**Straight low-speed dental handpiece: product brief**

**Who and why**
- Dentists and dental technicians who trim and polish teeth and appliances.
- They need a straight 1:1 handpiece that plugs onto their electric motor, holds a bur, and brings light and spray to it.

**Fits to**
- Motor: ISO 3964 (E-type), up to 40,000 rpm. Spigot 32 mm long, for a 9.9 mm bore.
- Measured from the meeting face: catch groove at 2.3 to 3.2 mm, water at 11 mm, air at 15 mm, drive dog at 20 mm (for a 2.2 mm slot).
- Motor lamp 7.4 mm off the axis. There is no electrical contact. Cooling air leaves at the spigot's end.
- Bur: ISO 1797 type 2, shank 2.334 to 2.350 mm, 44.5 mm long.

**Targets**
- At most 100 mm long without the bur, 22 mm thick and 100 g.
- The bur resists a 45 N pull and 0.02 N m.
- Bur change by hand, without a key: a twist of under a third of a turn and at most 0.4 N m, with a click when shut. It stays open by itself.
- When shut, nothing fixed rubs on the spinning chuck, with or without a bur.
- At least 50 ml/min of water at 2 bar, mixed with air. Supply up to 2.5 bar.

**Environment and service**
- Oiled, then steam sterilised at 134 °C, for 250 cycles.
- A workshop can replace bearings and chuck without breaking bonded or soldered joints.

**Business**
- 10,000 a year.
- Factory cost at most 150 euros.
- We are a precision instrument maker. In house or nearby we have pressing, moulding, laser welding, spark erosion, grinding, turning, milling, heat treatment and surface finishing. Suppliers offer castings, sintered parts, ceramics, optics, seals, springs and bearings.

## Design

## What the brief turns into

Positions are distances from the rear face. I assume a friction of 0.15 on the shank. A 45 N pull then needs 45/0.15 = 300 N of grip. The torque needs only 0.02 N m / 1.175 mm / 0.15 = 113 N, so the pull sets the chuck. The motor's spigot fills the first 32 mm.

## Decisions

**1. The release goes round the chuck.** In line, the opener (7.5 mm) and its spring (8.3 mm) would lengthen the body from 87 to 103 mm, over the limit. So the opener is a ring round the chuck sleeve, and its spring surrounds the chuck springs.

**2. Three pins under a cone grip the bur.** A slit collet adds a ground, slit part and its fit between bur and spindle. Instead the bur sits directly in the spindle's 2.356 mm bore. Three pins in side holes press on it, pushed in by a sliding sleeve with a 4° cone. Cold-headed pins also suit the cost aim.
- The springs press with 89 N: 89/tan(4° + 8.5°) = 400 N, of which about 380 N should reach the shank.
- Once the parts seat, I estimate 82 N and 350 N. That holds 350 × 0.15 = 53 N.
- A 10° cone would hold only about 35 N.

**3. Disc springs close the chuck.** Between spindle and opener spring there is room for 8 mm discs. Twenty-one in series fit in 8.6 mm and rise from 89 to 107 N over the 0.9 mm opening stroke. A coil of 1.4 mm wire with three active turns also fits, but at 39 N/mm it would reach about 124 N, all of it through a bearing.

**4. Two balls in curved slots turn twist into stroke.** The collar turns 90° and carries two 3.5 mm balls along slots in the fixed housing. The balls pull the opener back. A screw thread would need a 7 mm lead and has no resting places; a slot can have any curve.
- A steep first 5° gives the click, with 12 N from the opener spring.
- An even rise leads to a crest at 1.8 mm, then the slot hooks back to 1.6 mm, so the springs hold the collar open.
- Three balls would not fit: 90° of travel plus 34° of ball width is 124°, more than a third of the circle.
- Both springs give 121 N at the crest. The last rise is 0.7 mm in 30°, so the twist is 121 × 0.7/0.52 = 0.16 N m before friction. I estimate 0.3 N m with greased balls.
- When shut, the opener stands 0.9 mm off the sleeve. Without a bur the sleeve runs 0.6 mm forward to a shoulder, which leaves 0.3 mm.

**5. The rear bearing locates, the front one floats.** The rear bearing (4 × 11 × 4 mm) has both rings clamped and takes the 107 N of opening. The front one (4 × 7 × 2.5 mm) has a sliding outer ring under a 4 N spring, so length errors do not set the preload. It stays small because the spray tubes' channel has its floor 3.9 mm from the axis; a 9 mm bearing would break into it.

**6. A sprung fork meets the motor.** Its pointed prongs turn into line with the dog. If they meet it point to point, the fork gives way by up to 3 mm and drops in at the first turn. Cross pins carry the torque to the spindle, without gears.

**7. Light and spray pass under the collar in sunk channels.** With no electrical contact, a lamp in the nose is out. A round 1.5 mm guide laid on the housing, under a 0.5 mm tube for the collar to turn on, would make the collar 14.2 + 3 + 1 + 4.1 = 22.3 mm thick. So the guide flattens to 3 × 0.75 mm, with the same area, and lies in a channel. Two 0.8 mm tubes lie in the opposite one. A 0.5 mm passage drilled through the 46.5 mm housing would be 93 diameters deep.
- A short glass taper in the sleeve catches the lamp's light and shines across a 0.25 mm gap, so the sleeve can come off.
- At 50 ml/min, water runs at 4.2 m/s in the 0.5 mm bore. About 72 mm of tube costs (0.05 × 144 + 2) × 9 kPa = 0.8 bar.

**8. Aluminium outside, stainless steel inside.** Sleeve and nose hold about 5.3 cm³. In steel they would add 28 g and bring 85 g to 113 g. Titanium would pass on mass, but 6061 is cheaper to buy and cut, so the cost aim decides. The lamp's 2.6 mm inlet hole reaches 8.7 mm from the axis, so the rear is 20 mm across. That leaves 1.3 mm of wall at the rear face and about 0.8 mm at the hole's end. The collar is stainless 303.

**9. It comes apart from both ends.** A nut clamps the sleeve to the housing. A 2 × 3 mm pin holds the socket liner in the housing and keys the sleeve. For a repair the pin is punched 2.05 mm inward, ends below the housing's bore, and leaves with the liner. A 4 mm pin would strike the fork spring. Screwed parts get a weak threadlocker.

## How 10,000 a year are made

- **Sleeve, nose:** turn, bore and thread from bar, mill flutes and flats, blast, anodise. The keyway is broached into a relief groove.
- **Collar:** turn, broach the ball grooves right through, mill flutes, blast, colour.
- **Middle housing (420):** turn, thread, mill slots and outward-open channels, harden, grind.
- **Spindle, drive shaft, fork, chuck sleeve, opener (420):** turn, mill or cross drill, harden, grind. The spindle's bur bore is lapped.
- **Chuck pins (420):** cold head as a rivet without undercut, harden, tumble.
- **Liner, outlet insert (303):** turn, mill, drill in a jig, passivate.
- **Nuts, spacers, ferrule (303):** turn, with faces square to the bore.
- **Coil springs and tubes (304):** coil and stress relieve; cut and bend with one 1.4 mm radius.
- **Bought:** bearings rated for 48,000 and 60,000 rpm, balls, disc springs, clip, pins, O-rings, bur blank, and glass formed to drawing. The key pin is a special length.

## Order of assembly

1. Put the pins, chuck sleeve, discs and rear spacer on the spindle; compress and fit the clip.
2. Add the rear bearing and its nut. Pin fork and spring to the drive shaft, and the shaft to the spindle.
3. Load opener, spring, spring spacer and spindle into the housing from the rear; tighten the bearing nut.
4. From the front add bearing, nose nut with seal, bearing spacer, spring and dowels.
5. Solder the tubes into the bare liner, wash and leak test. Slide it in and press the key pin.
6. Bond the light guide into the outlet insert, fit the O-rings, push the insert on.
7. Bond ferrule and light inlet into the sleeve, slide it on, tighten the sleeve nut.
8. Grease the slots, place the balls, slide on the collar, screw on the nose. Insert the bur, oil and run in.

## Check against the brief

| Target | Verdict |
|---|---|
| 100 mm long, 22 mm thick | Met: 87 and 20 mm |
| 100 g | Met: about 85 g |
| Motor and bur fits | Met: bore 9.9 mm, groove at 2.3 to 3.2 mm, water at 11, air at 15, fork at 20 with a 2.2 mm slot, lamp inlet 7.4 mm off the axis; bur bore 2.356 mm for a shank of at most 2.350 mm |
| 40,000 rpm | Within both bearings' ratings; running to be tested |
| 45 N pull, 0.02 N m | About 53 N and 0.06 N m by calculation; to be tested |
| Under a third of a turn, click, stays open | Met for the turn, 90° against 120°, and for staying open, with a hook 0.2 mm deep; the click of the steep end is to be tested |
| 0.4 N m twist | About 0.3 N m greased, over 0.4 if the balls run dry; to be tested. If steam strips the grease, the slots need a flatter rise |
| Nothing rubs when shut | Met at the opener: it stands 0.9 mm ahead of the sleeve's flange with a bur, 0.3 mm without, and 0.25 mm off it all round. Not yet shown at its spring: lying against its bore, it leaves the discs 0.15 mm, less their play and eccentricity, which must be worked out |
| 50 ml/min at 2 bar | About 0.8 bar needed; to be tested, as is tightness at 2.5 bar. The water and air jets meet 4.1 mm ahead of the nose |
| 250 steam cycles | To be tested |
| Repair | Met: no bond or solder joint is broken |
| 150 euros | Not costed, which must be done before release. Aluminium shells, headed pins and catalogue bearings serve it |

Trade-offs, some still open:
- Opening loads the standing rear bearing to an estimated 0.3 to 0.4 of its static rating. That is over the 0.25 that some makers set for bearings this small, so it stays open: the rear bearing needs a higher static rating, or its maker's approval, which isn't in yet.
- The balls press the slots with an estimated 3.6 to 4 GPa. Hardened 420 yields at that. Their tracks will bed in and need a life test, and hollowed slot walls must lower the pressure, as there is no room for balls large enough to do so.
- The housing is only 0.35 mm thick between the channels' floors and the liner's bore, and again at the bearing nut's thread, where its strength under the tightened nut has to be calculated.
- The tubes go slightly oval at the bend, so the bore there falls just under 0.5 mm.
- The collar's seams are unsealed; cooling air and oil leave there.
- Lapping the bur bore is bench work that still needs planning and costing.

design.py (build123d, millimetres) builds the pieces and their assembly, and ends with product, the parts list, where each made piece names the folder of its shop programs. Its other words: bodies: what moves as one, the first standing still; joins: how the copies of a body hold; joints: a tree, each at 0 in the pose drawn; after: joints that move first; holds_by: the pair that keeps a setting, or hand, or load; flexible: thin and springy; stops: copies that meet at the end of a range; followers: pushed along until they touch; springs: their two ends; order: each copy with the way it comes from, and how far; show: about six seconds of the product at work; stands: false if it is held, hung or bolted down; comes_out: pulls right out; pushed: stays until it is moved on; yearly: how many are made in a year; spec: the ratings, loads, sizes and flows of such a product; aside: pushed off its place meanwhile.

FILE: design.py
"""Straight 1:1 low-speed dental handpiece, 40,000 rpm, with a twist-collar chuck, a light guide and internal spray.

Round pieces are built along z, rear end at 0. Sizes that end in _AT are distances from the handpiece's rear face,
and angles about the axis count from the light guide.
"""
from math import cos, radians, sin, sqrt, tan

from build123d import *


EDGE, LEAD_IN = 0.1, 0.2  # chamfers
RUNNING, SLIP, CLOSE, BOND = 0.05, 0.03, 0.02, 0.05  # on a diameter: three grades of play, and the gap for glue or solder

# Shell: length, and diameters at rear, middle and front
SLEEVE_L, SLEEVE_DS = 46, (20, 17.9, 17.4)
COLLAR_L, COLLAR_DS = 17.7, (17.4, 18.3, 17.6)
NOSE_L, NOSE_DS = 23, (17.6, 15.1, 10.3)
NOSE_AF, NOSE_FLAT_Z, TIP_R, SEAM = 15.4, 3.2, 0.6, 0.15
COLLAR_AT = SLEEVE_L + SEAM
NOSE_AT = COLLAR_AT + COLLAR_L + SEAM
TIP_AT = NOSE_AT + NOSE_L

# Grip flutes: count, z and radius of the deepest place, radius lengthwise
SLEEVE_FLUTES, COLLAR_FLUTES = (6, 31, 8.35, 58), (8, 8.8, 8.15, 24)
FLUTE_R, FLUTE_ARC = 3.2, 40

# Motor socket, ISO 3964 (E-type); the catch, the sealing rings and the lamp belong to the motor
SOCKET_D, LATCH_AT, LATCH_W = 9.9, 2.3, 0.9
WATER_AT, AIR_AT = 11, 15

# Light inlet
INLET_R, INLET_D, FERRULE_HOLE = 7.4, 1.8, 2.6
FERRULE_L, INLET_L, LIGHT_GAP, DRILL_POINT = 3, 8, 0.25, 0.3

# Bur blank, ISO 1797 type 2
BUR_D, BUR_L, BUR_OUT = 2.35, 44.5, 9.6
BUR_AT = TIP_AT + BUR_OUT - BUR_L

# Bearings: outside, width, inner ring's outside, outer ring's bore. Both rings of the rear one are clamped, and it takes
# the 107 N that open the chuck; the front one's outer ring slides
BEARING_BORE, SHIELD_GAP, CLAMP_GAP = 4, 0.3, 0.3
REAR_BEARING = REAR_BEARING_D, REAR_BEARING_W, REAR_INNER_D, REAR_OUTER_BORE = 11, 4, 6.2, 9.5
FRONT_BEARING = FRONT_BEARING_D, FRONT_BEARING_W, FRONT_INNER_D, FRONT_OUTER_BORE = 7, 2.5, 4.9, 6.2
REAR_BEARING_AT, FRONT_BEARING_AT = 43, 72
CLIP_AT, NUT_AT = REAR_BEARING_AT + REAR_BEARING_W, FRONT_BEARING_AT + FRONT_BEARING_W

# Housing threads: M11.5 x 0.5 behind the rear bearing, M16 x 0.5 in the sleeve and M14 x 0.5 in the nose
BEARING_THREAD, SLEEVE_THREAD, NOSE_THREAD, FINE_PITCH = 11.5, 16, 14, 0.5
BEARING_CORE = 11.08  # the rear bearing passes through the core of the M11.5, which stays as hardened
THREAD_SPARE, RELIEF_W, RELIEF_UNDER = 0.8, 1.5, 0.7
BEARING_NUT_L, BEARING_NUT_NOSE, SLEEVE_NUT_L, NOTCH_W, NOTCH_L = 4.7, 1.2, 4.1, 2.2, 1

# Middle housing; the sleeve nut clamps its land on a shoulder of the sleeve, which is fast nowhere else
HOUSING_AT, HOUSING_L, HOUSING_CONE = 33.5, 46.5, (13, 11)
TAIL_D, TAIL_L, LAND_BORE, LAND_END = 14.4, 4.2, SLEEVE_THREAD - FINE_PITCH, 8.2
COLLAR_BORE, JOURNAL_END, NOSE_THREAD_END = 14.2, 33, 40.2
SEAT_BORE, SEAT_L = 8.7, 0.6
BEARING_THREAD_END = REAR_BEARING_AT - BEARING_NUT_NOSE + THREAD_SPARE - HOUSING_AT
BEARING_BORE_END = CLIP_AT + SEAT_L - HOUSING_AT
OPENER_BORE, OPENER_BORE_END = 10.5, 30.3
CHUCK_ROOM, CHUCK_ROOM_END, FRONT_SEAT_Z = 7.5, 36, FRONT_BEARING_AT - CLAMP_GAP - HOUSING_AT
LAND_AT, SLEEVE_NUT_AT = HOUSING_AT + TAIL_L, HOUSING_AT + LAND_END

# Sleeve's bore, and the spring pin that holds the liner in the housing and keys the sleeve
SLEEVE_BORE, END_WALL, LINER_SEAT = 14.6, 5.5, 11.5
KEY_AT, KEY_ANGLE, KEY_D, KEY_L, KEYWAY_W, KEYWAY_R = 35.7, 120, 2, 3, 2.1, 7.8
CHIP_GROOVE_AT, CHIP_GROOVE_D, CHIP_GROOVE_W = 32.3, 15.8, 2

# Socket liner; the gap behind it is the latch groove, and its boss holds the tubes' seats
LINER_AT, LINER_IN = LATCH_AT + LATCH_W, 4.5
LINER_L, LINER_OUT = HOUSING_AT + LINER_IN - LINER_AT, LINER_IN + LEAD_IN
BOSS_AT, BOSS_D, BOSS_PAST_PORT = 8.5, 14.4, 3.2
PORT_SLANT, WAY_W = 45, 1.6
PORT_L, CUP_OUT = 0.6, 2.7  # along a port from the socket: to its tube's end, and to the centre of the cup at its mouth
VENT_AT, VENT_D = 32.7, 1

# Outlet insert; a step in the nose clamps its rim, and their cones stay apart
INSERT_AT = HOUSING_AT + HOUSING_L
INSERT_L, INSERT_DS, RIM_D, RIM_L, INSERT_PLAY = TIP_AT - INSERT_AT, (11.7, 8.9), 12, 1.5, 0.1
TAPER = (INSERT_DS[0] - INSERT_DS[1]) / 2 / INSERT_L
NUT_ROOM_D, NUT_ROOM_L, BUR_HOLE = 5.3, 3.4, 3
WINDOW_D, WINDOW_R = 1.5, 3.3
GLAND_D, GLAND_L, GLAND_MOUTH, GLAND_CORD, TUBE_SOCKET_D, TUBE_SOCKET_L = 1.8, 1.1, 2.05, 0.7, 1, 3.3
JET_D, JET_Z, JET_R = 0.6, 2.9, 3.2
DOWELS, DOWEL_R, DOWEL_ANGLE, DOWEL_DEPTH = 2, 4.5, 90, 2.2
DOWEL_ANGLES = [DOWEL_ANGLE + k * 360 / DOWELS for k in range(DOWELS)]
NOSE_BORE, NOSE_MOUTH = NOSE_THREAD - FINE_PITCH, INSERT_DS[1] + INSERT_PLAY
NOSE_PILOT_L = HOUSING_AT + JOURNAL_END + RELIEF_W - NOSE_AT
NOSE_THREAD_L = HOUSING_AT + NOSE_THREAD_END + THREAD_SPARE - NOSE_AT
NOSE_CONE_Z, NOSE_STEP_Z = NOSE_L - (NOSE_BORE - NOSE_MOUTH) / 2 / TAPER, INSERT_AT + RIM_L - NOSE_AT

# Nose nut, M3.5 x 0.35, with the shank seal under it, and rear nut, M4 x 0.35; each clamps an inner ring
NUT_D, NUT_L, NUT_AF, NUT_FLAT_L, NUT_PILOT_L = 4.8, 8.5, 4, 1, 2.8
NUT_THREAD, NUT_PITCH, NUT_THREAD_L = 3.5, 0.35, 7.3
NUT_CORE, NUT_DEPTH, NUT_HOLE, NUT_FUNNEL = 3.2, 7.9, 2.5, 0.35
NECK_D, NECK_L, DOG_L = 3.05, 1.1, 0.5
SEAL_BORE, SEAL_CORD = 2.3, 0.5
REAR_NUT_D, REAR_NUT_L, REAR_NUT_AF, REAR_NUT_FLAT_L, REAR_THREAD = 6, 3, 5, 1, 4

# Front bearing spacer
LIP_SPACER_D, LIP_SPACER_BORE, LIP_SPACER_L, LIP_FLANGE_L = 5.7, 5, INSERT_AT - NUT_AT - CLAMP_GAP, 1.3

# Drive fork for the dog of an ISO 3964 motor: pointed, and sprung on the drive shaft
FORK_AT, FORK_D, FORK_HEAD_L, FORK_BODY, FORK_L = 20, 5, 6, 4, 13.2
FORK_BORE, FORK_SLOT, PRONG_L, PRONG_SLANT = 3, 2.2, 3, 30
FORK_PIN_AT, PIN_SLOT_W, CROSS_PIN_AT, DOWEL_D, DOWEL_L = 31.3, 1.2, 38.9, 1, 4
SHAFT_AT, SHAFT_FLANGE_AT, SHAFT_SHANK, SHAFT_SHANK_L, SHAFT_STEM = 26.3, 36.5, 2.49, 5.5, 2.1

# Chuck: the disc springs press with 89 N, which the cone turns into 380 N on the shank
CLIP_GROOVE, CLIP_GROOVE_W, CLIP_D, CLIP_W, CLIP_GAP = 3.2, 0.5, 5, 0.4, 2.9
SPACER_L, SPACER_CUP, SPACER_CUP_L = 1.2, 5.1, 0.2
DISCS, DISC_D, DISC_BORE, DISC_T = 21, 8, 4.2, 0.3
DISC_FREE, DISC_FITTED = 0.55, 0.41
STACK_AT = CLIP_AT + CLIP_W + SPACER_L - SPACER_CUP_L
CHUCK_AT = STACK_AT + DISCS * DISC_FITTED
CHUCK_D, CHUCK_L, CHUCK_GUIDE_L, CONE = 6.8, 10.2, 6, 4
CHUCK_FLANGE_D, CHUCK_FLANGE_L, EMPTY_TRAVEL = 8.5, 1, 0.6
PINS, PIN_AT, PIN_HOLE = 3, 65.5, 1.5
PIN_D, PIN_L, PIN_SHANK_L, PIN_HEAD_D, PIN_DOME_R = 1.4, 1.55, 1, 2.1, 2.4

# Spindle; its ground body centres the discs, and its shoulder stops the chuck sleeve when no bur is in
SPINDLE_AT, SPINDLE_L, SPINDLE_D, STUB_D = 37.5, 44.2, DISC_BORE - CLOSE, 3.5
BUR_BORE, REAR_BORE, REAR_BORE_L = 2.356, 2.5, 22.5
SHOULDER_AT, SHOULDER_D, SHOULDER_L = CHUCK_AT + CHUCK_L + EMPTY_TRAVEL, 6.5, 0.8

# Release; the cam is collar angle and opener travel: steep click, even rise, rounded crest, hook past centre
TURN, STROKE, FREE_TRAVEL, CREST_R = 90, 1.6, 0.9, 6
CAM = [(0, 0), (5, 0.35), (TURN / 2, 1.25), (75, 1.95), (TURN, STROKE)]
SLOT_FACING = 15  # each half of a slot is cut from this near its end, so that the stops stand almost radial
CAM_HALVES = [(SLOT_FACING, CAM[:3], 0), (TURN - SLOT_FACING, CAM[2:], CREST_R)]
BALL_D, BALL_R, BALL_AT, BALL_ANGLE = 3.5, 6, 60.7, 45
TRACK_D = BALL_D + RUNNING
OPENER_L, OPENER_CUP, OPENER_CUP_L, OPENER_LIP = 7.5, 9, 3, 7.3
OPENER_AT = CHUCK_AT + CHUCK_FLANGE_L + FREE_TRAVEL - OPENER_CUP_L

# Coil springs: wire, outside diameter, active coils and free length. The opener's pushes it off the chuck and turns the
# collar shut with 12 N, the front one preloads the bearings with 4 N, and the fork's presses with 1.3 N
OPENER_SPRING, OPENER_SPRING_AT = (0.8, 10.2, 3, 16.5), CLIP_AT + SEAT_L
FRONT_SPRING, FRONT_SPRING_AT = (0.5, 6.8, 3, 10), NUT_AT + LIP_FLANGE_L
FORK_SPRING, FORK_SPRING_AT = (0.4, 5, 6, 14), FORK_AT + FORK_HEAD_L

# Light guide and spray tubes run in opposite channels under the collar, then dive toward the nose
TUBE_D, TUBE_WALL, TUBE_Y, BEND_R, TUBE_IN = 0.8, 0.15, 1.15, 1.4, 2
GUIDE_FLAT, GUIDE_OVAL, OVAL_R, GUIDE_BLEND = (3, 0.75), (2.25, 1), 6.7, 5
RUN_R, END_R, DIVE_AT, DIVE = 6.5, 4.3, 66.2, 11.5
DIVE_L = (RUN_R - END_R) / tan(radians(DIVE))
CHANNEL_W, CHANNEL_WALL, FLOOR_R, END_FLOOR_R = 3.2, 0.8, RUN_R - TUBE_D / 2, END_R - TUBE_D / 2
# A channel is angle, start of its dive, and centre of its end. The tubes' dives early, so that they come out with the liner,
# and ends at a wall that backs their seals
CHANNELS = [(0, DIVE_AT - HOUSING_AT, HOUSING_L), (180, DIVE_AT - HOUSING_AT - LINER_OUT, HOUSING_L - CHANNEL_WALL - CHANNEL_W / 2)]

ROLL, LEAN = 105, 0.9
UP = (Align.CENTER, Align.CENTER, Align.MIN)


def polar(r, angle, z):
    return Vector(r * cos(radians(angle)), r * sin(radians(angle)), z)


def radial(angle, z, r=0):
    """The plane that looks away from the axis there, with its x along the axis."""
    return Plane(polar(r, angle, z), x_dir=(0, 0, 1), z_dir=polar(1, angle, 0))


def steps(*rows):
    """Half section of a stepped shaft or bore, from rows of (diameter, z at which it ends)."""
    with BuildSketch(Plane.XZ) as half:
        for (d, end), (_, start) in zip(rows, [(0, 0), *rows]):
            with Locations((0, start)):
                Rectangle(d / 2, end - start, align=Align.MIN)
    return half.sketch


def barrel(diameters, length, tip_r=0):
    """Half section of a shell piece: one arc between broken edges, or with a rounded tip."""
    rear, middle, front = [(d / 2, k * length / 2) for k, d in enumerate(diameters)]
    with BuildSketch(Plane.XZ) as half:
        with BuildLine():
            ThreePointArc(rear, middle, front)
            Polyline(front, (0, length), (0, 0), rear)
        make_face()
        chamfer(half.vertices().sort_by_distance(rear)[0], EDGE)
        corner = half.vertices().sort_by_distance(front)[0]
        if tip_r:
            fillet(corner, tip_r)
        else:
            chamfer(corner, EDGE)
    return half.sketch


def rims(piece, *circles):
    """The round edges at each (diameter, z)."""
    return [e for e in piece.edges().filter_by(GeomType.CIRCLE) for d, z in circles
            if abs(e.radius - d / 2) + (e.arc_center - Vector(0, 0, z)).length < 1e-3]


def flutes(count, z, floor_r, sweep_r):
    with BuildPart() as scoops:
        with BuildSketch(Plane.XY.offset(z)):
            with Locations((floor_r + FLUTE_R, 0)):
                Circle(FLUTE_R)
        pivot = Axis((floor_r + sweep_r, 0, z), (0, 1, 0))
        revolve(axis=pivot, revolution_arc=FLUTE_ARC)
    return [scoops.part.rotate(pivot, -FLUTE_ARC / 2).rotate(Axis.Z, (k + 0.5) * 360 / count) for k in range(count)]


def cam_path(facing, corners):
    """The ball's way through half a slot, seen from outside: x across the housing, y along it."""
    return [(BALL_R * sin(radians(a - facing)), BALL_AT - HOUSING_AT - back) for a, back in corners]


def cam_slot(facing, corners, radius):
    with BuildSketch() as slot:
        with BuildLine():
            if radius:
                FilletPolyline(cam_path(facing, corners), radius=radius)
            else:
                Polyline(cam_path(facing, corners))
            offset(amount=TRACK_D / 2)
        make_face()
    return slot.sketch


def flats(across, z, length):
    """What two spanner flats take away."""
    with BuildPart() as waste:
        with BuildSketch(Plane.XY.offset(z)):
            with PolarLocations(across / 2, 2):
                Rectangle(across, across, align=(Align.MIN, Align.CENTER))
        extrude(amount=length)
    return waste.part


def cone_d(z):
    """Bore of the chuck sleeve's cone, which touches the pins' domes when they bear on the shank."""
    at_pins = BUR_D / 2 + PIN_L - PIN_DOME_R + PIN_DOME_R / cos(radians(CONE))
    return 2 * (at_pins + (CHUCK_AT + z - PIN_AT) * tan(radians(CONE)))


def tube_corners(port_at):
    """Centre line of a spray tube in its own plane, with z = 0 where its port meets the socket."""
    rise = [(r, (r - PORT_R) / tan(radians(PORT_SLANT))) for r in (PORT_R + PORT_L * sin(radians(PORT_SLANT)), RUN_R)]
    return [*rise, (RUN_R, DIVE_AT - port_at), (END_R, DIVE_AT + DIVE_L - port_at), (END_R, INSERT_AT + TUBE_IN - port_at)]


# Slanted holes: the liner's ports, the jets that meet ahead of the nose, and the light window aimed at the bur
SPRAY = [("water", WATER_AT, -TUBE_Y), ("air", AIR_AT, TUBE_Y)]
PORT_R = sqrt((SOCKET_D / 2) ** 2 - TUBE_Y ** 2)
PORTS = [Plane((-PORT_R, y, at - LINER_AT), z_dir=(-tan(radians(PORT_SLANT)), 0, 1)) for _, at, y in SPRAY]
CUPS = [port.offset(CUP_OUT).origin for port in PORTS]
JETS = [(Vector(-END_R, y, JET_Z), Vector(-JET_R, y / 2, INSERT_L)) for _, _, y in SPRAY]
WINDOW = Plane((WINDOW_R, 0, INSERT_L), z_dir=(-TAPER, 0, 1))


def make_rear_sleeve():
    with BuildPart() as sleeve:
        revolve(barrel(SLEEVE_DS, SLEEVE_L))
        revolve(steps((SOCKET_D, LATCH_AT), (LINER_SEAT, END_WALL), (SLEEVE_BORE, CHIP_GROOVE_AT),
                      (CHIP_GROOVE_D, CHIP_GROOVE_AT + CHIP_GROOVE_W), (SLEEVE_BORE, LAND_AT),
                      (LAND_BORE, SLEEVE_NUT_AT - THREAD_SPARE), (SLEEVE_THREAD, SLEEVE_L)), mode=Mode.SUBTRACT)
        chamfer(rims(sleeve, (SOCKET_D, 0)), LEAD_IN)
        add(flutes(*SLEEVE_FLUTES), mode=Mode.SUBTRACT)
        with Locations(radial(KEY_ANGLE, CHIP_GROOVE_AT + CHIP_GROOVE_W)):  # keyway
            Box(SLEEVE_L, KEYWAY_W, KEYWAY_R, align=(Align.MIN, Align.CENTER, Align.MIN), mode=Mode.SUBTRACT)
        with Locations((INLET_R, 0)):
            Hole(FERRULE_HOLE / 2, INLET_L)
        with Locations((INLET_R, 0, INLET_L)):
            Cone(FERRULE_HOLE / 2, 0, DRILL_POINT * FERRULE_HOLE, align=UP, mode=Mode.SUBTRACT)
    return sleeve.part


def make_collar():
    with BuildPart() as collar:
        revolve(barrel(COLLAR_DS, COLLAR_L))
        Hole(COLLAR_BORE / 2)
        chamfer(rims(collar, (COLLAR_BORE, 0), (COLLAR_BORE, COLLAR_L)), EDGE)
        add(flutes(*COLLAR_FLUTES), mode=Mode.SUBTRACT)
        with PolarLocations(BALL_R, 2):  # ball grooves
            Hole(TRACK_D / 2)
    return collar.part


def make_nose():
    with BuildPart() as nose:
        revolve(barrel(NOSE_DS, NOSE_L, TIP_R))
        revolve(steps((COLLAR_BORE, NOSE_PILOT_L), (NOSE_THREAD, NOSE_THREAD_L), (NOSE_BORE, NOSE_CONE_Z),
                      (RIM_D + INSERT_PLAY, NOSE_STEP_Z)), mode=Mode.SUBTRACT)
        with Locations((0, 0, NOSE_CONE_Z)):
            Cone(NOSE_BORE / 2, NOSE_MOUTH / 2, NOSE_L - NOSE_CONE_Z, align=UP, mode=Mode.SUBTRACT)
        chamfer(rims(nose, (COLLAR_BORE, 0)), EDGE)
        add(flats(NOSE_AF, NOSE_FLAT_Z, NOSE_L), mode=Mode.SUBTRACT)
    return nose.part


def make_socket_liner():
    d = LINER_SEAT - SLIP
    with BuildPart() as liner:
        revolve(steps((d, BOSS_AT - LINER_AT), (BOSS_D, AIR_AT + BOSS_PAST_PORT - LINER_AT), (d, LINER_L)))
        Hole(SOCKET_D / 2)
        chamfer(rims(liner, (SOCKET_D, 0), (d, 0), (d, LINER_L)), LEAD_IN)
        with BuildSketch(radial(0, 0, FLOOR_R)):  # cradles the light guide
            Rectangle(2 * LINER_L, CHANNEL_W)
        with BuildSketch(*[Pos(-FLOOR_R, cup.Y, cup.Z) for cup in CUPS]):  # the tubes lie in ways, which keep their ends out of the socket
            SlotOverall(2 * WAY_W, WAY_W, align=(Align.MAX, Align.CENTER))
        extrude(amount=BOSS_D, mode=Mode.SUBTRACT)
        with Locations(*[Plane(cup, z_dir=(-1, 0, 0)) for cup in CUPS]):  # a cup starts the port's drill square, and clears the tube's bend
            Sphere(WAY_W / 2, mode=Mode.SUBTRACT)
            Cylinder(WAY_W / 2, WAY_W, align=UP, mode=Mode.SUBTRACT)
        with Locations(*PORTS):
            Hole((TUBE_D + BOND) / 2, CUP_OUT)
        with Locations(radial(90, VENT_AT - LINER_AT)):  # the motor's cooling air passes under the sleeve and out at the seams
            Hole(VENT_D / 2)
        with Locations(radial(KEY_ANGLE, KEY_AT - LINER_AT)):
            Cylinder(KEY_D / 2, d, align=UP, mode=Mode.SUBTRACT)
    return liner.part

def make_middle_housing():
    land, journal = LAND_BORE - RUNNING, COLLAR_BORE - RUNNING
    with BuildPart() as housing:
        revolve(steps((TAIL_D, TAIL_L), (land, LAND_END), (journal, JOURNAL_END),
                      (NOSE_THREAD - RELIEF_UNDER, JOURNAL_END + RELIEF_W), (NOSE_THREAD, NOSE_THREAD_END)))
        with Locations((0, 0, NOSE_THREAD_END)):
            Cone(HOUSING_CONE[0] / 2, HOUSING_CONE[1] / 2, HOUSING_L - NOSE_THREAD_END, align=UP)
        revolve(steps((LINER_SEAT, LINER_OUT), (BEARING_THREAD, BEARING_THREAD_END), (REAR_BEARING_D, BEARING_BORE_END),
                      (OPENER_BORE, OPENER_BORE_END), (CHUCK_ROOM, CHUCK_ROOM_END), (FRONT_OUTER_BORE, FRONT_SEAT_Z),
                      (FRONT_BEARING_D, HOUSING_L)), mode=Mode.SUBTRACT)
        chamfer(rims(housing, (TAIL_D, 0), (journal, JOURNAL_END), (NOSE_THREAD, NOSE_THREAD_END)), LEAD_IN)
        chamfer(rims(housing, (land, TAIL_L)), EDGE)
        for facing, corners, radius in CAM_HALVES:
            with BuildSketch(*[Plane.YZ.rotated((0, 0, BALL_ANGLE + facing + side)) for side in (0, 180)]):
                add(cam_slot(facing, corners, radius))
            extrude(amount=COLLAR_BORE, mode=Mode.SUBTRACT)
        for angle, dive, end in CHANNELS:
            with BuildSketch(Plane.XZ.rotated((0, 0, angle))):
                Polygon((FLOOR_R, 0), (FLOOR_R, dive), (END_FLOOR_R, dive + DIVE_L), (END_FLOOR_R, end), (land, end), (land, 0), align=None)
            extrude(amount=CHANNEL_W / 2, both=True, mode=Mode.SUBTRACT)
            with Locations(radial(angle, end, END_FLOOR_R)):
                Cylinder(CHANNEL_W / 2, land, align=UP, mode=Mode.SUBTRACT)
        with Locations(*[(-END_R, y, HOUSING_L) for _, _, y in SPRAY]):
            Hole((TUBE_D + RUNNING) / 2, CHANNEL_WALL + CHANNEL_W / 2)
        with Locations(*[polar(DOWEL_R, angle, HOUSING_L) for angle in DOWEL_ANGLES]):
            Hole(DOWEL_D / 2, DOWEL_DEPTH)
        with Locations(radial(KEY_ANGLE, KEY_AT - HOUSING_AT)):
            Cylinder(KEY_D / 2, land, align=UP, mode=Mode.SUBTRACT)
    return housing.part


def make_bearing_nut():
    """Clamps the rear bearing's outer ring and the spring spacer on the housing's shoulder."""
    thread_end = BEARING_NUT_L - BEARING_NUT_NOSE
    with BuildPart() as nut:
        revolve(steps((BEARING_THREAD, thread_end), (BEARING_THREAD - RELIEF_UNDER, BEARING_NUT_L)))
        Hole(REAR_OUTER_BORE / 2)
        chamfer(rims(nut, (BEARING_THREAD, thread_end)), LEAD_IN)
        Box(2 * BEARING_THREAD, NOTCH_W, 2 * NOTCH_L, mode=Mode.SUBTRACT)
    return nut.part


def make_sleeve_nut():
    with BuildPart() as nut:
        add(ring(SLEEVE_THREAD, COLLAR_BORE + RUNNING, SLEEVE_NUT_L))
        chamfer(rims(nut, (SLEEVE_THREAD, 0)), LEAD_IN)
        with Locations((0, 0, SLEEVE_NUT_L)):
            Box(2 * SLEEVE_THREAD, NOTCH_W, 2 * NOTCH_L, mode=Mode.SUBTRACT)
    return nut.part


def make_outlet_insert():
    with BuildPart() as insert:
        Cone(INSERT_DS[0] / 2, INSERT_DS[1] / 2, INSERT_L, align=UP)
        Cylinder(RIM_D / 2, RIM_L, align=UP)
        chamfer(rims(insert, (RIM_D, RIM_L)), EDGE)
        revolve(steps((NUT_ROOM_D, NUT_ROOM_L), (BUR_HOLE, INSERT_L)), mode=Mode.SUBTRACT)
        with Locations(*[(-END_R, y) for _, _, y in SPRAY]):
            Cone(GLAND_MOUTH / 2, GLAND_D / 2, LEAD_IN, align=UP, mode=Mode.SUBTRACT)
            Hole(GLAND_D / 2, GLAND_L)
            Hole(TUBE_SOCKET_D / 2, TUBE_SOCKET_L)
        for root, mouth in JETS:
            with Locations(Plane(root, z_dir=mouth - root)):
                Cylinder(JET_D / 2, INSERT_L, align=UP, mode=Mode.SUBTRACT)
        with Locations(WINDOW):
            Hole((WINDOW_D + BOND) / 2)
        with Locations(*[polar(DOWEL_R, angle, 0) for angle in DOWEL_ANGLES]):
            Hole(DOWEL_D / 2, DOWEL_DEPTH)
    return insert.part


def make_spindle():
    journal, neck, tip = REAR_BEARING_AT + CLAMP_GAP, NUT_AT + NUT_PILOT_L - CLAMP_GAP, SPINDLE_AT + SPINDLE_L
    rows = [(STUB_D, REAR_BEARING_AT - REAR_NUT_L), (REAR_THREAD, journal - NECK_L), (STUB_D, journal),
            (BEARING_BORE, CLIP_AT + CLIP_W - CLIP_GROOVE_W), (CLIP_GROOVE, CLIP_AT + CLIP_W), (SPINDLE_D, SHOULDER_AT),
            (SHOULDER_D, SHOULDER_AT + SHOULDER_L), (FRONT_INNER_D, FRONT_BEARING_AT), (BEARING_BORE, neck),
            (NECK_D, neck + NECK_L), (NUT_THREAD, tip - DOG_L), (NECK_D, tip)]
    with BuildPart() as spindle:
        revolve(steps(*[(d, at - SPINDLE_AT) for d, at in rows]))
        Hole(BUR_BORE / 2)
        Hole(REAR_BORE / 2, REAR_BORE_L)
        chamfer(rims(spindle, (REAR_THREAD, REAR_BEARING_AT - REAR_NUT_L - SPINDLE_AT), (NUT_THREAD, SPINDLE_L - DOG_L),
                     (REAR_BORE, 0), (BUR_BORE, SPINDLE_L)), EDGE)
        with Locations(*[radial(k * 360 / PINS, PIN_AT - SPINDLE_AT) for k in range(PINS)]):
            Cylinder(PIN_HOLE / 2, SPINDLE_D, align=UP, mode=Mode.SUBTRACT)
        with Locations(radial(90, CROSS_PIN_AT - SPINDLE_AT)):
            Hole(DOWEL_D / 2)
    return spindle.part


def make_drive_shaft():
    """The fork slides on its rear end, its shank plugs the spindle, and its stem is the bur's depth stop."""
    shoulder, length = SPINDLE_AT - SHAFT_AT, BUR_AT - SHAFT_AT
    with BuildPart() as shaft:
        revolve(steps((FORK_BORE - CLOSE, SHAFT_FLANGE_AT - SHAFT_AT), (FORK_D, shoulder),
                      (SHAFT_SHANK, shoulder + SHAFT_SHANK_L), (SHAFT_STEM, length)))
        chamfer(rims(shaft, (FORK_BORE - CLOSE, 0), (SHAFT_SHANK, shoulder + SHAFT_SHANK_L), (SHAFT_STEM, length)), EDGE)
        with Locations(*[radial(90, at - SHAFT_AT) for at in (FORK_PIN_AT, CROSS_PIN_AT)]):
            Hole(DOWEL_D / 2)
    return shaft.part


def make_drive_fork():
    """Its points turn it into line with the motor's dog. If the dog lands right on them, it gives way and drops in at the first turn."""
    fall = FORK_D * tan(radians(PRONG_SLANT))
    with BuildPart() as fork:
        revolve(steps((FORK_D, FORK_HEAD_L), (FORK_BODY, FORK_L)))
        Hole(FORK_BORE / 2)
        Box(2 * FORK_D, FORK_SLOT, PRONG_L, align=UP, mode=Mode.SUBTRACT)
        with BuildSketch(Plane.XZ):
            Polygon((0, 0), (-FORK_D, fall), (-FORK_D, -fall), (FORK_D, -fall), (FORK_D, fall), align=None)
            with Locations((0, FORK_PIN_AT - FORK_AT - PRONG_L / 2)):
                SlotOverall(PRONG_L + DOWEL_D, PIN_SLOT_W, rotation=90)
        extrude(amount=FORK_D, both=True, mode=Mode.SUBTRACT)
    return fork.part


def make_chuck_sleeve():
    with BuildPart() as sleeve:
        revolve(steps((CHUCK_FLANGE_D, CHUCK_FLANGE_L), (CHUCK_D, CHUCK_L)))
        Hole(DISC_BORE / 2)
        with Locations((0, 0, CHUCK_GUIDE_L)):
            Cone(cone_d(CHUCK_GUIDE_L) / 2, cone_d(CHUCK_L) / 2, CHUCK_L - CHUCK_GUIDE_L, align=UP, mode=Mode.SUBTRACT)
    return sleeve.part


def make_chuck_pin():
    """Floats in a side hole of the spindle: foot on the shank, dome under the cone. The head keeps it out of the empty bore."""
    with BuildPart() as pin:
        revolve(steps((PIN_D, PIN_SHANK_L), (PIN_HEAD_D, PIN_DOME_R)))
        with Locations((0, 0, PIN_L - PIN_DOME_R)):
            Sphere(PIN_DOME_R, mode=Mode.INTERSECT)
        chamfer(rims(pin, (PIN_D, 0)), EDGE)
    return pin.part


def make_opener():
    d = OPENER_BORE - RUNNING
    with BuildPart() as opener:
        Cylinder(d / 2, OPENER_L, align=UP)
        revolve(steps((OPENER_CUP, OPENER_CUP_L), (OPENER_LIP, OPENER_L)), mode=Mode.SUBTRACT)
        chamfer(rims(opener, (d, 0), (d, OPENER_L)), EDGE)
        with Locations((0, 0, BALL_AT - OPENER_AT)):
            Torus(BALL_R, TRACK_D / 2, mode=Mode.SUBTRACT)
    return opener.part


def make_nose_nut():
    """Centred on the front journal; its funnel leads the bur in."""
    with BuildPart() as nut:
        Cylinder(NUT_D / 2, NUT_L, align=UP)
        revolve(steps((BEARING_BORE + SLIP, NUT_PILOT_L), (NUT_THREAD, NUT_THREAD_L), (NUT_CORE, NUT_DEPTH), (NUT_HOLE, NUT_L)),
                mode=Mode.SUBTRACT)
        chamfer(rims(nut, (NUT_HOLE, NUT_L)), NUT_FUNNEL)
        add(flats(NUT_AF, NUT_L - NUT_FLAT_L, NUT_FLAT_L), mode=Mode.SUBTRACT)
    return nut.part


def make_rear_nut():
    with BuildPart() as nut:
        add(ring(REAR_NUT_D, REAR_THREAD, REAR_NUT_L))
        add(flats(REAR_NUT_AF, 0, REAR_NUT_FLAT_L), mode=Mode.SUBTRACT)
    return nut.part


def make_bearing_spacer():
    """Its raised lip bears on the front bearing's outer ring alone. Its neck guides the spring, and is a gap seal round the nose nut."""
    with BuildPart() as spacer:
        revolve(steps((FRONT_BEARING_D - SLIP, LIP_FLANGE_L), (LIP_SPACER_D, LIP_SPACER_L)))
        revolve(steps((FRONT_OUTER_BORE, SHIELD_GAP), (LIP_SPACER_BORE, LIP_SPACER_L)), mode=Mode.SUBTRACT)
    return spacer.part


def ring(d, bore, length):
    with BuildPart() as plain:
        Cylinder(d / 2, length, align=UP)
        Hole(bore / 2)
    return plain.part


def make_rear_spacer():
    """Its cup keeps the clip from opening at speed."""
    with BuildPart() as spacer:
        Cylinder(DISC_D / 2, SPACER_L, align=UP)
        revolve(steps((SPACER_CUP, SPACER_CUP_L), (DISC_BORE, SPACER_L)), mode=Mode.SUBTRACT)
    return spacer.part


def make_spring_spacer():
    """Seats the opener spring, and backs the rear bearing's outer ring."""
    return ring(REAR_BEARING_D - RUNNING, SEAT_BORE, SEAT_L)


def make_ferrule():
    return ring(FERRULE_HOLE - BOND, INLET_D + BOND, FERRULE_L)


def coil_spring(sizes, length):
    wire, d = sizes[:2]
    return ring(d, d - 2 * wire, length)


def make_opener_spring():
    return coil_spring(OPENER_SPRING, OPENER_AT - OPENER_SPRING_AT)


def make_front_spring():
    return coil_spring(FRONT_SPRING, INSERT_AT - FRONT_SPRING_AT)


def make_fork_spring():
    return coil_spring(FORK_SPRING, SHAFT_FLANGE_AT - FORK_SPRING_AT)


def spray_tube(port_at):
    with BuildPart() as tube:
        with BuildLine(Plane.XZ) as path:
            FilletPolyline(tube_corners(port_at), radius=BEND_R)
        with BuildSketch(Plane(path.line @ 0, z_dir=path.line % 0)):
            Circle(TUBE_D / 2)
            Circle(TUBE_D / 2 - TUBE_WALL, mode=Mode.SUBTRACT)
        sweep()
    return tube.part


def make_water_tube():
    return spray_tube(WATER_AT)


def make_air_tube():
    return spray_tube(AIR_AT)


def fibre_rod(*sections):
    """Glass fibres through sections of (z, distance from the axis, (width, thickness))."""
    with BuildPart() as glass:
        for z, r, (wide, thick) in sections:
            with BuildSketch(Plane((r, 0, z), x_dir=(0, 1, 0))):
                Ellipse(wide / 2, thick / 2)
        loft(ruled=True)
    return glass.part


def make_light_inlet():
    """A drawn taper, in which every fibre narrows. It stays in the sleeve and shines across a gap into the guide."""
    face = (INLET_D, INLET_D)
    return fibre_rod((0, INLET_R, face), (FERRULE_L, INLET_R, face), (INLET_L, OVAL_R, GUIDE_OVAL))


def make_light_guide():
    """Of one area throughout. Only its front end is bonded, so that the metal round it is free to grow in steam."""
    start, thread, window = INLET_L + LIGHT_GAP, NOSE_AT + NOSE_PILOT_L, (WINDOW_D, WINDOW_D)
    return fibre_rod((start, OVAL_R, GUIDE_OVAL), (start + GUIDE_BLEND, RUN_R, GUIDE_FLAT), (DIVE_AT, RUN_R, GUIDE_FLAT),
                     (thread, RUN_R - (thread - DIVE_AT) * tan(radians(DIVE)), GUIDE_FLAT),
                     (INSERT_AT - GUIDE_BLEND, WINDOW_R + (INSERT_L + GUIDE_BLEND) * TAPER, window), (TIP_AT, WINDOW_R, window))


def make_disc_spring_stack():
    # The loose discs, each facing the other way from the last, are drawn as one fitted stack
    cone, land = DISC_FITTED - DISC_T, 0.1
    inner, outer = DISC_BORE / 2, DISC_D / 2
    with BuildPart() as stack:
        with BuildSketch(Plane.XZ):
            for k in range(DISCS):
                at_bore, at_rim = (0, cone) if k % 2 else (cone, 0)
                back = [(inner, at_bore), (inner + land, at_bore), (outer - land, at_rim), (outer, at_rim)]
                with Locations((0, k * DISC_FITTED)):
                    Polygon(*back, *[(r, z + DISC_T) for r, z in back[::-1]], align=None)
        revolve()
    return stack.part


def bearing_rings(d, width, inner_d, outer_bore):
    """Inner ring, and outer ring with balls and shields."""
    with BuildPart() as outer:
        Cylinder(d / 2, width, align=UP)
        revolve(steps((outer_bore, SHIELD_GAP), (inner_d + 2 * RUNNING, width - SHIELD_GAP), (outer_bore, width)), mode=Mode.SUBTRACT)
        chamfer(rims(outer, (d, 0), (d, width)), EDGE)
    return ring(inner_d, BEARING_BORE, width), outer.part


def make_rear_bearing():
    return bearing_rings(*REAR_BEARING)


def make_front_bearing():
    return bearing_rings(*FRONT_BEARING)


def make_retaining_clip():
    with BuildPart() as clip:
        with BuildSketch():
            Circle(CLIP_D / 2)
            Circle(CLIP_GROOVE / 2, mode=Mode.SUBTRACT)
            Rectangle(CLIP_D, CLIP_GAP, align=(Align.MAX, Align.CENTER), mode=Mode.SUBTRACT)
        extrude(amount=CLIP_W)
    return clip.part


def rod(d, length, edge=EDGE):
    with BuildPart() as plain:
        Cylinder(d / 2, length)
        chamfer(plain.edges().filter_by(GeomType.CIRCLE), edge)
    return plain.part


def make_bur_blank():
    return rod(BUR_D, BUR_L, LEAD_IN)


def make_spring_pin():
    """Two carry the drive from the fork to the spindle; two keep the nose from twisting the outlet insert."""
    return rod(DOWEL_D, DOWEL_L)


def make_key_pin():
    """For a repair it is punched in below the housing's bore, stays clear of the fork spring, and comes out with the liner."""
    return rod(KEY_D, KEY_L)


def o_ring(bore, cord):
    with BuildPart() as seal:
        Torus((bore + cord) / 2, cord / 2)
    return seal.part


def make_shank_seal():
    return o_ring(SEAL_BORE, SEAL_CORD)


def make_tube_seal():
    return o_ring(TUBE_D, GLAND_CORD)


def make_cam_ball():
    with BuildPart() as ball:
        Sphere(BALL_D / 2)
    return ball.part


POSE = Pos(0, 0, SLEEVE_DS[0] / 2) * Rot(0, -90 - LEAN, 0) * Rot(0, 0, ROLL)


def place(z, angle=0, r=0):
    return POSE * Rot(0, 0, angle) * Pos(r, 0, z)


def point(z, angle=0, r=0):
    return list(place(z, angle, r).position)


def way(z, angle=0, r=0):
    return list(place(z, angle, r).position - POSE.position)


def posed(spot, at):
    """A point of the piece that stands at that distance from the rear face."""
    return list((place(at) * Pos(spot)).position)


def in_a_row(side, travel, *copies):
    return [{"put": [copy], "from": side, "travel": travel + 3 * k} for k, copy in enumerate(copies)]


if __name__ == "__main__":
    across = Rot(0, 90, 0)
    pin, ball, spring_pin, tube_seal = make_chuck_pin(), make_cam_ball(), make_spring_pin(), make_tube_seal()
    (rear_inner, rear_outer), (front_inner, front_outer) = make_rear_bearing(), make_front_bearing()

    assembly = Compound(children=[
        place(0) * make_rear_sleeve(),  # Rear sleeve-1
        place(COLLAR_AT, BALL_ANGLE) * make_collar(),  # Collar-1
        place(NOSE_AT) * make_nose(),  # Nose-1
        place(LINER_AT) * make_socket_liner(),  # Socket liner-1
        place(HOUSING_AT) * make_middle_housing(),  # Middle housing-1
        place(KEY_AT, KEY_ANGLE, KEYWAY_R - EDGE - KEY_L / 2) * across * make_key_pin(),  # Key pin-1
        place(SLEEVE_NUT_AT) * make_sleeve_nut(),  # Sleeve nut-1
        place(INSERT_AT) * make_outlet_insert(),  # Outlet insert-1
        *[place(INSERT_AT, angle, DOWEL_R) * spring_pin for angle in DOWEL_ANGLES],  # Dowel
        place(SPINDLE_AT) * make_spindle(),  # Spindle-1
        place(SHAFT_AT) * make_drive_shaft(),  # Drive shaft-1
        place(FORK_AT) * make_drive_fork(),  # Drive fork-1
        place(FORK_SPRING_AT) * make_fork_spring(),  # Fork spring-1
        *[place(at, 90) * across * spring_pin for at in (CROSS_PIN_AT, FORK_PIN_AT)],  # Cross pin
        place(REAR_BEARING_AT - REAR_NUT_L) * make_rear_nut(),  # Rear nut-1
        place(REAR_BEARING_AT - BEARING_NUT_L) * make_bearing_nut(),  # Bearing nut-1
        place(REAR_BEARING_AT) * rear_inner,  # Rear bearing inner ring-1
        place(REAR_BEARING_AT) * rear_outer,  # Rear bearing outer ring-1
        place(FRONT_BEARING_AT) * front_inner,  # Front bearing inner ring-1
        place(FRONT_BEARING_AT) * front_outer,  # Front bearing outer ring-1
        place(CLIP_AT) * make_retaining_clip(),  # Retaining clip-1
        place(STACK_AT - SPACER_L) * make_rear_spacer(),  # Rear spacer-1
        place(STACK_AT) * make_disc_spring_stack(),  # Disc spring stack-1
        place(CHUCK_AT) * make_chuck_sleeve(),  # Chuck sleeve-1
        *[place(PIN_AT, k * 360 / PINS, BUR_D / 2) * across * pin for k in range(PINS)],  # Chuck pin
        place(OPENER_AT) * make_opener(),  # Opener-1
        place(OPENER_SPRING_AT) * make_opener_spring(),  # Opener spring-1
        place(CLIP_AT) * make_spring_spacer(),  # Spring spacer-1
        *[place(BALL_AT, BALL_ANGLE + side, BALL_R) * ball for side in (0, 180)],  # Cam ball
        place(NUT_AT) * make_bearing_spacer(),  # Bearing spacer-1
        place(FRONT_SPRING_AT) * make_front_spring(),  # Front spring-1
        place(NUT_AT) * make_nose_nut(),  # Nose nut-1
        place(NUT_AT + NUT_DEPTH - SEAL_CORD / 2) * make_shank_seal(),  # Shank seal-1
        place(BUR_AT + BUR_L / 2) * make_bur_blank(),  # Bur blank-1
        place(WATER_AT, 180) * Pos(0, TUBE_Y) * make_water_tube(),  # Water tube-1
        place(AIR_AT, 180) * Pos(0, -TUBE_Y) * make_air_tube(),  # Air tube-1
        *[place(INSERT_AT + GLAND_L / 2) * Pos(-END_R, y) * tube_seal for _, _, y in SPRAY],  # Tube seal
        place(0) * make_light_guide(),  # Light guide-1
        place(0) * make_light_inlet(),  # Light inlet-1
        place(0, 0, INLET_R) * make_ferrule(),  # Ferrule-1
    ])

FORWARD, REARWARD, OUTWARD, SIDEWAYS = way(1), way(-1), way(0, 0, 1), way(0, 90, 1)
LIFT = round(BALL_AT - HOUSING_AT - TRACK_D / 2 - cam_slot(*CAM_HALVES[1]).bounding_box().min.Y, 1)  # of the opener, at the crest
MADE = {  # material, finish: pieces
    ("aluminium 6061-T6", "satin aluminium"): ["Rear sleeve", "Nose"],
    ("stainless steel 303", "#776c66 metal"): ["Collar"],
    ("stainless steel 303", "stainless steel"): ["Socket liner", "Outlet insert", "Rear spacer", "Spring spacer", "Bearing spacer",
                                                 "Nose nut", "Rear nut", "Bearing nut", "Sleeve nut", "Ferrule"],
    ("stainless steel 420", "stainless steel"): ["Middle housing", "Spindle", "Drive shaft", "Drive fork", "Chuck sleeve", "Chuck pin",
                                                 "Opener"],
    ("stainless steel 304", "stainless steel"): ["Opener spring", "Front spring", "Fork spring", "Water tube", "Air tube"],
}
STAINLESS = {"material": "stainless steel 420", "finish": "stainless steel"}
SPRING_STEEL = {"material": "stainless spring steel 301", "finish": "stainless steel"}
FKM = {"material": "rubber FKM", "finish": "black rubber"}
GLASS = {"material": "glass", "finish": "#c9a06a plastic"}
S694 = {"bought": "ball bearing S694ZZ 4x11x4, stainless, 48000 rpm", **STAINLESS}
MR74 = {"bought": "ball bearing SMR74ZZ 4x7x2.5, stainless, 60000 rpm", **STAINLESS}
SPRING_PIN = {"bought": f"coiled spring pin ISO 8750 {DOWEL_D}x{DOWEL_L}, stainless", **STAINLESS}

product = {
    "name": "Straight low-speed dental handpiece",
    "yearly": 10000,
    "stands": False,  # held like a pen, on its motor
    "pieces": {
        **{name: {"folder": name.lower().replace(" ", "_"), "material": material, "finish": finish}
           for (material, finish), names in MADE.items() for name in names},
        "Rear bearing inner ring": S694,
        "Rear bearing outer ring": S694,
        "Front bearing inner ring": MR74,
        "Front bearing outer ring": MR74,
        "Cross pin": SPRING_PIN,
        "Dowel": SPRING_PIN,
        "Key pin": {"bought": f"coiled spring pin {KEY_D}x{KEY_L}, stainless, as ISO 8750 but ordered short", **STAINLESS},
        "Cam ball": {"bought": f"BALL {BALL_D}", **STAINLESS},
        "Retaining clip": {"bought": "crescent retaining clip for a 4 mm shaft, 3.2x0.4, stainless", "flexible": True, **SPRING_STEEL},
        "Disc spring stack": {"bought": f"{DISCS} disc springs DIN 2093 B8 in series, stainless, bores H9, "
                                        f"free length {DISCS * DISC_FREE:g}, matched to 89 N as fitted", **SPRING_STEEL},
        "Shank seal": {"bought": f"ORING {SEAL_BORE}x{SEAL_CORD}", **FKM},
        "Tube seal": {"bought": f"ORING {TUBE_D}x{GLAND_CORD}", **FKM},
        "Bur blank": {"bought": "bur blank ISO 1797 type 2, 2.35x44.5", **STAINLESS},
        # A fibre-optics maker forms these to shape, with rounded bends
        "Light guide": {"bought": "glass fibre light guide rod, autoclavable", **GLASS},
        "Light inlet": {"bought": "fused glass fibre taper, autoclavable", **GLASS},
    },
    "bodies": {
        "frame": ["Middle housing-1"],
        "collar": ["Collar-1"],
        # The balls are loose and go round with the collar; the opener slides with them but need not turn
        "opener": ["Opener-1", "Cam ball-1", "Cam ball-2"],
        # The chuck pins lift 0.05 when the cone leaves them
        "spindle": ["Spindle-1", "Drive shaft-1", "Cross pin-1", "Cross pin-2", "Fork spring-1", "Rear nut-1",
                    "Rear bearing inner ring-1", "Front bearing inner ring-1", "Retaining clip-1", "Rear spacer-1",
                    "Disc spring stack-1", "Chuck pin-1", "Chuck pin-2", "Chuck pin-3", "Nose nut-1", "Shank seal-1"],
        "fork": ["Drive fork-1"],
        "chuck": ["Chuck sleeve-1"],
        "bur": ["Bur blank-1"],
    },
    "joins": [
        ["Sleeve nut-1", "Rear sleeve-1", "glue"], ["Bearing nut-1", "Middle housing-1", "glue"], ["Nose-1", "Middle housing-1", "glue"],
        ["Nose nut-1", "Spindle-1", "glue"], ["Rear nut-1", "Spindle-1", "glue"],
        ["Retaining clip-1", "Spindle-1", "snap"],
        ["Cross pin-1", "Spindle-1", "press"], ["Cross pin-1", "Drive shaft-1", "press"], ["Cross pin-2", "Drive shaft-1", "press"],
        ["Key pin-1", "Middle housing-1", "press"], ["Key pin-1", "Socket liner-1", "press"],
        *[[f"Dowel-{k + 1}", host, "press"] for k in range(DOWELS) for host in ("Middle housing-1", "Outlet insert-1")],
        # Tin-silver solder on the bare liner, which is then washed and leak tested
        ["Water tube-1", "Socket liner-1", "solder"], ["Air tube-1", "Socket liner-1", "solder"],
        # An epoxy that bears steam
        ["Light inlet-1", "Ferrule-1", "glue"], ["Ferrule-1", "Rear sleeve-1", "glue"], ["Light guide-1", "Outlet insert-1", "glue"],
    ],
    "joints": [
        {"name": "spindle", "type": "hinge", "on": "frame", "moves": "spindle", "at": point(PIN_AT), "axis": FORWARD},
        {"name": "fork", "type": "slide", "on": "spindle", "moves": "fork", "at": point(FORK_PIN_AT), "axis": FORWARD,
         "range": [0, PRONG_L]},
        {"name": "collar", "type": "hinge", "on": "frame", "moves": "collar", "at": point(BALL_AT), "axis": FORWARD,
         "range": [0, TURN], "holds_by": ["Cam ball-1", "Middle housing-1"]},
        {"name": "opener", "type": "slide", "on": "collar", "moves": "opener", "at": point(BALL_AT), "axis": REARWARD,
         "range": [0, LIFT]},
        # Shut without a bur, the sleeve goes on to the spindle's shoulder and stays 0.3 off the opener
        {"name": "chuck", "type": "slide", "on": "spindle", "moves": "chuck", "at": point(CHUCK_AT), "axis": REARWARD,
         "range": [0, LIFT - FREE_TRAVEL]},
        {"name": "bur", "type": "slide", "on": "spindle", "moves": "bur", "at": point(PIN_AT), "axis": FORWARD,
         "range": [0, BUR_L - BUR_OUT], "comes_out": True, "after": {"collar": TURN}, "holds_by": ["Chuck pin-1", "Bur blank-1"]},
    ],
    "followers": [
        {"joint": "opener", "between": ["Cam ball-1", "Middle housing-1"], "pushed": True},
        {"joint": "chuck", "between": ["Chuck sleeve-1", "Opener-1"], "toward": -1},
    ],
    "stops": [  # the ends of the cam slots and of the fork's slot, and the drive shaft's stem
        *[{"joint": "collar", "at": end, "between": ["Cam ball-1", "Middle housing-1"]} for end in (0, TURN)],
        *[{"joint": "fork", "at": end, "between": ["Drive fork-1", "Cross pin-2"]} for end in (0, PRONG_L)],
        {"joint": "bur", "at": 0, "between": ["Bur blank-1", "Drive shaft-1"]},
    ],
    "springs": [
        {"copy": "Disc spring stack-1", "from": ["spindle", point(STACK_AT)], "to": ["chuck", point(CHUCK_AT)]},
        {"copy": "Opener spring-1", "from": ["frame", point(OPENER_SPRING_AT)], "to": ["opener", point(OPENER_AT)]},
        {"copy": "Front spring-1", "from": ["frame", point(FRONT_SPRING_AT)], "to": ["frame", point(INSERT_AT)]},
        {"copy": "Fork spring-1", "from": ["fork", point(FORK_SPRING_AT)], "to": ["spindle", point(SHAFT_FLANGE_AT)]},
    ],
    "order": [
        {"group": "liner", "steps": [{"put": ["Socket liner-1"]},
                                     *in_a_row(way(1, 180, tan(radians(PORT_SLANT))), 10, "Water tube-1", "Air tube-1")]},
        {"group": "sleeve", "steps": [{"put": ["Rear sleeve-1"]},
                                      {"put": ["Light inlet-1"], "path": [way(0, 0, (INLET_R - OVAL_R) / 2), way(-12)]},
                                      *in_a_row(REARWARD, 6, "Ferrule-1")]},
        {"group": "outlet", "steps": [{"put": ["Outlet insert-1"]}, {"put": ["Light guide-1"], "from": way(-1, 0, TAPER), "travel": 10},
                                      *in_a_row(REARWARD, 5, "Tube seal-1", "Tube seal-2")]},
        {"group": "nut", "steps": [{"put": ["Nose nut-1"]}, *in_a_row(REARWARD, 10, "Shank seal-1")]},
        {"group": "drive", "steps": [{"put": ["Drive shaft-1"]}, *in_a_row(REARWARD, 12, "Fork spring-1", "Drive fork-1"),
                                     *in_a_row(SIDEWAYS, 8, "Cross pin-2")]},  # the pin goes in between two coils
        {"group": "spindle", "steps": [
            {"put": ["Spindle-1"]},
            *[{"put": [f"Chuck pin-{k + 1}"], "from": way(0, k * 360 / PINS, 1), "travel": 5} for k in range(PINS)],
            *in_a_row(REARWARD, 32, "Chuck sleeve-1", "Disc spring stack-1", "Rear spacer-1"),
            {"put": ["Retaining clip-1"], "from": OUTWARD, "travel": 8, "aside": {"Rear spacer-1": way(2 * SPACER_CUP_L)}},
            {"put": ["Rear bearing inner ring-1", "Rear bearing outer ring-1"], "from": REARWARD, "travel": 41},
            *in_a_row(REARWARD, 44, "Rear nut-1", "@drive"),
            *in_a_row(SIDEWAYS, 8, "Cross pin-1"),
        ]},
        {"put": ["Middle housing-1"]},
        *in_a_row(REARWARD, 50, "Opener-1", "Opener spring-1", "Spring spacer-1", "@spindle", "Bearing nut-1"),
        {"put": ["Front bearing inner ring-1", "Front bearing outer ring-1"], "from": FORWARD, "travel": 15},
        *in_a_row(FORWARD, 18, "@nut", "Bearing spacer-1", "Front spring-1", "Dowel-1", "Dowel-2"),
        # The liner comes on off centre, until the tubes' ends drop into their channel
        {"put": ["@liner"], "path": [way(-LINER_OUT), way(0, 180, RUN_R - END_R + EDGE), way(-70)]},
        *in_a_row(way(0, KEY_ANGLE, 1), 8, "Key pin-1"),
        {"put": ["@outlet"], "path": [way(INSERT_L), way(0, 0, 20)]},
        *in_a_row(REARWARD, 125, "@sleeve"),
        *in_a_row(FORWARD, 60, "Sleeve nut-1"),
        # The balls are set in a PTFE grease that bears steam
        *[{"put": [f"Cam ball-{k + 1}"], "from": way(0, BALL_ANGLE + k * 180, 1), "travel": 6} for k in range(2)],
        *in_a_row(FORWARD, 80, "Collar-1", "Nose-1", "Bur blank-1"),  # the collar is turned open for the bur
    ],
    "show": [
        {"move": {"collar": TURN}, "seconds": 1},
        {"move": {"bur": BUR_L - BUR_OUT}, "seconds": 1},
        {"move": {"bur": 0}, "seconds": 1},
        {"move": {"collar": 0}, "seconds": 1},
        {"move": {"spindle": 1440}, "seconds": 2, "steady": True},
    ],
    "spec": {
        "size": [TIP_AT + BUR_OUT, SLEEVE_DS[0], SLEEVE_DS[0]],
        "grams": 85,
        "work": [{"drive": "collar", "by": "hand", "out": "opener", "travel": STROKE, "newtons": 121}],  # both springs, at the crest
        "loads": [{"on": "Bur blank-1", "newtons": 45, "way": FORWARD, "at": point(TIP_AT + BUR_OUT)},
                  {"joint": "spindle", "newton_metres": 0.02}, {"joint": "collar", "newton_metres": 2}],
        "flows": [{"of": fluid, "bar": 2.5, "bore": 0.5, "in": posed(port.offset(PORT_L / 2).origin, LINER_AT),
                   "out": posed(mouth + (root - mouth) / 20, INSERT_AT)} for (fluid, _, _), port, (root, mouth) in zip(SPRAY, PORTS, JETS)],
    },
}
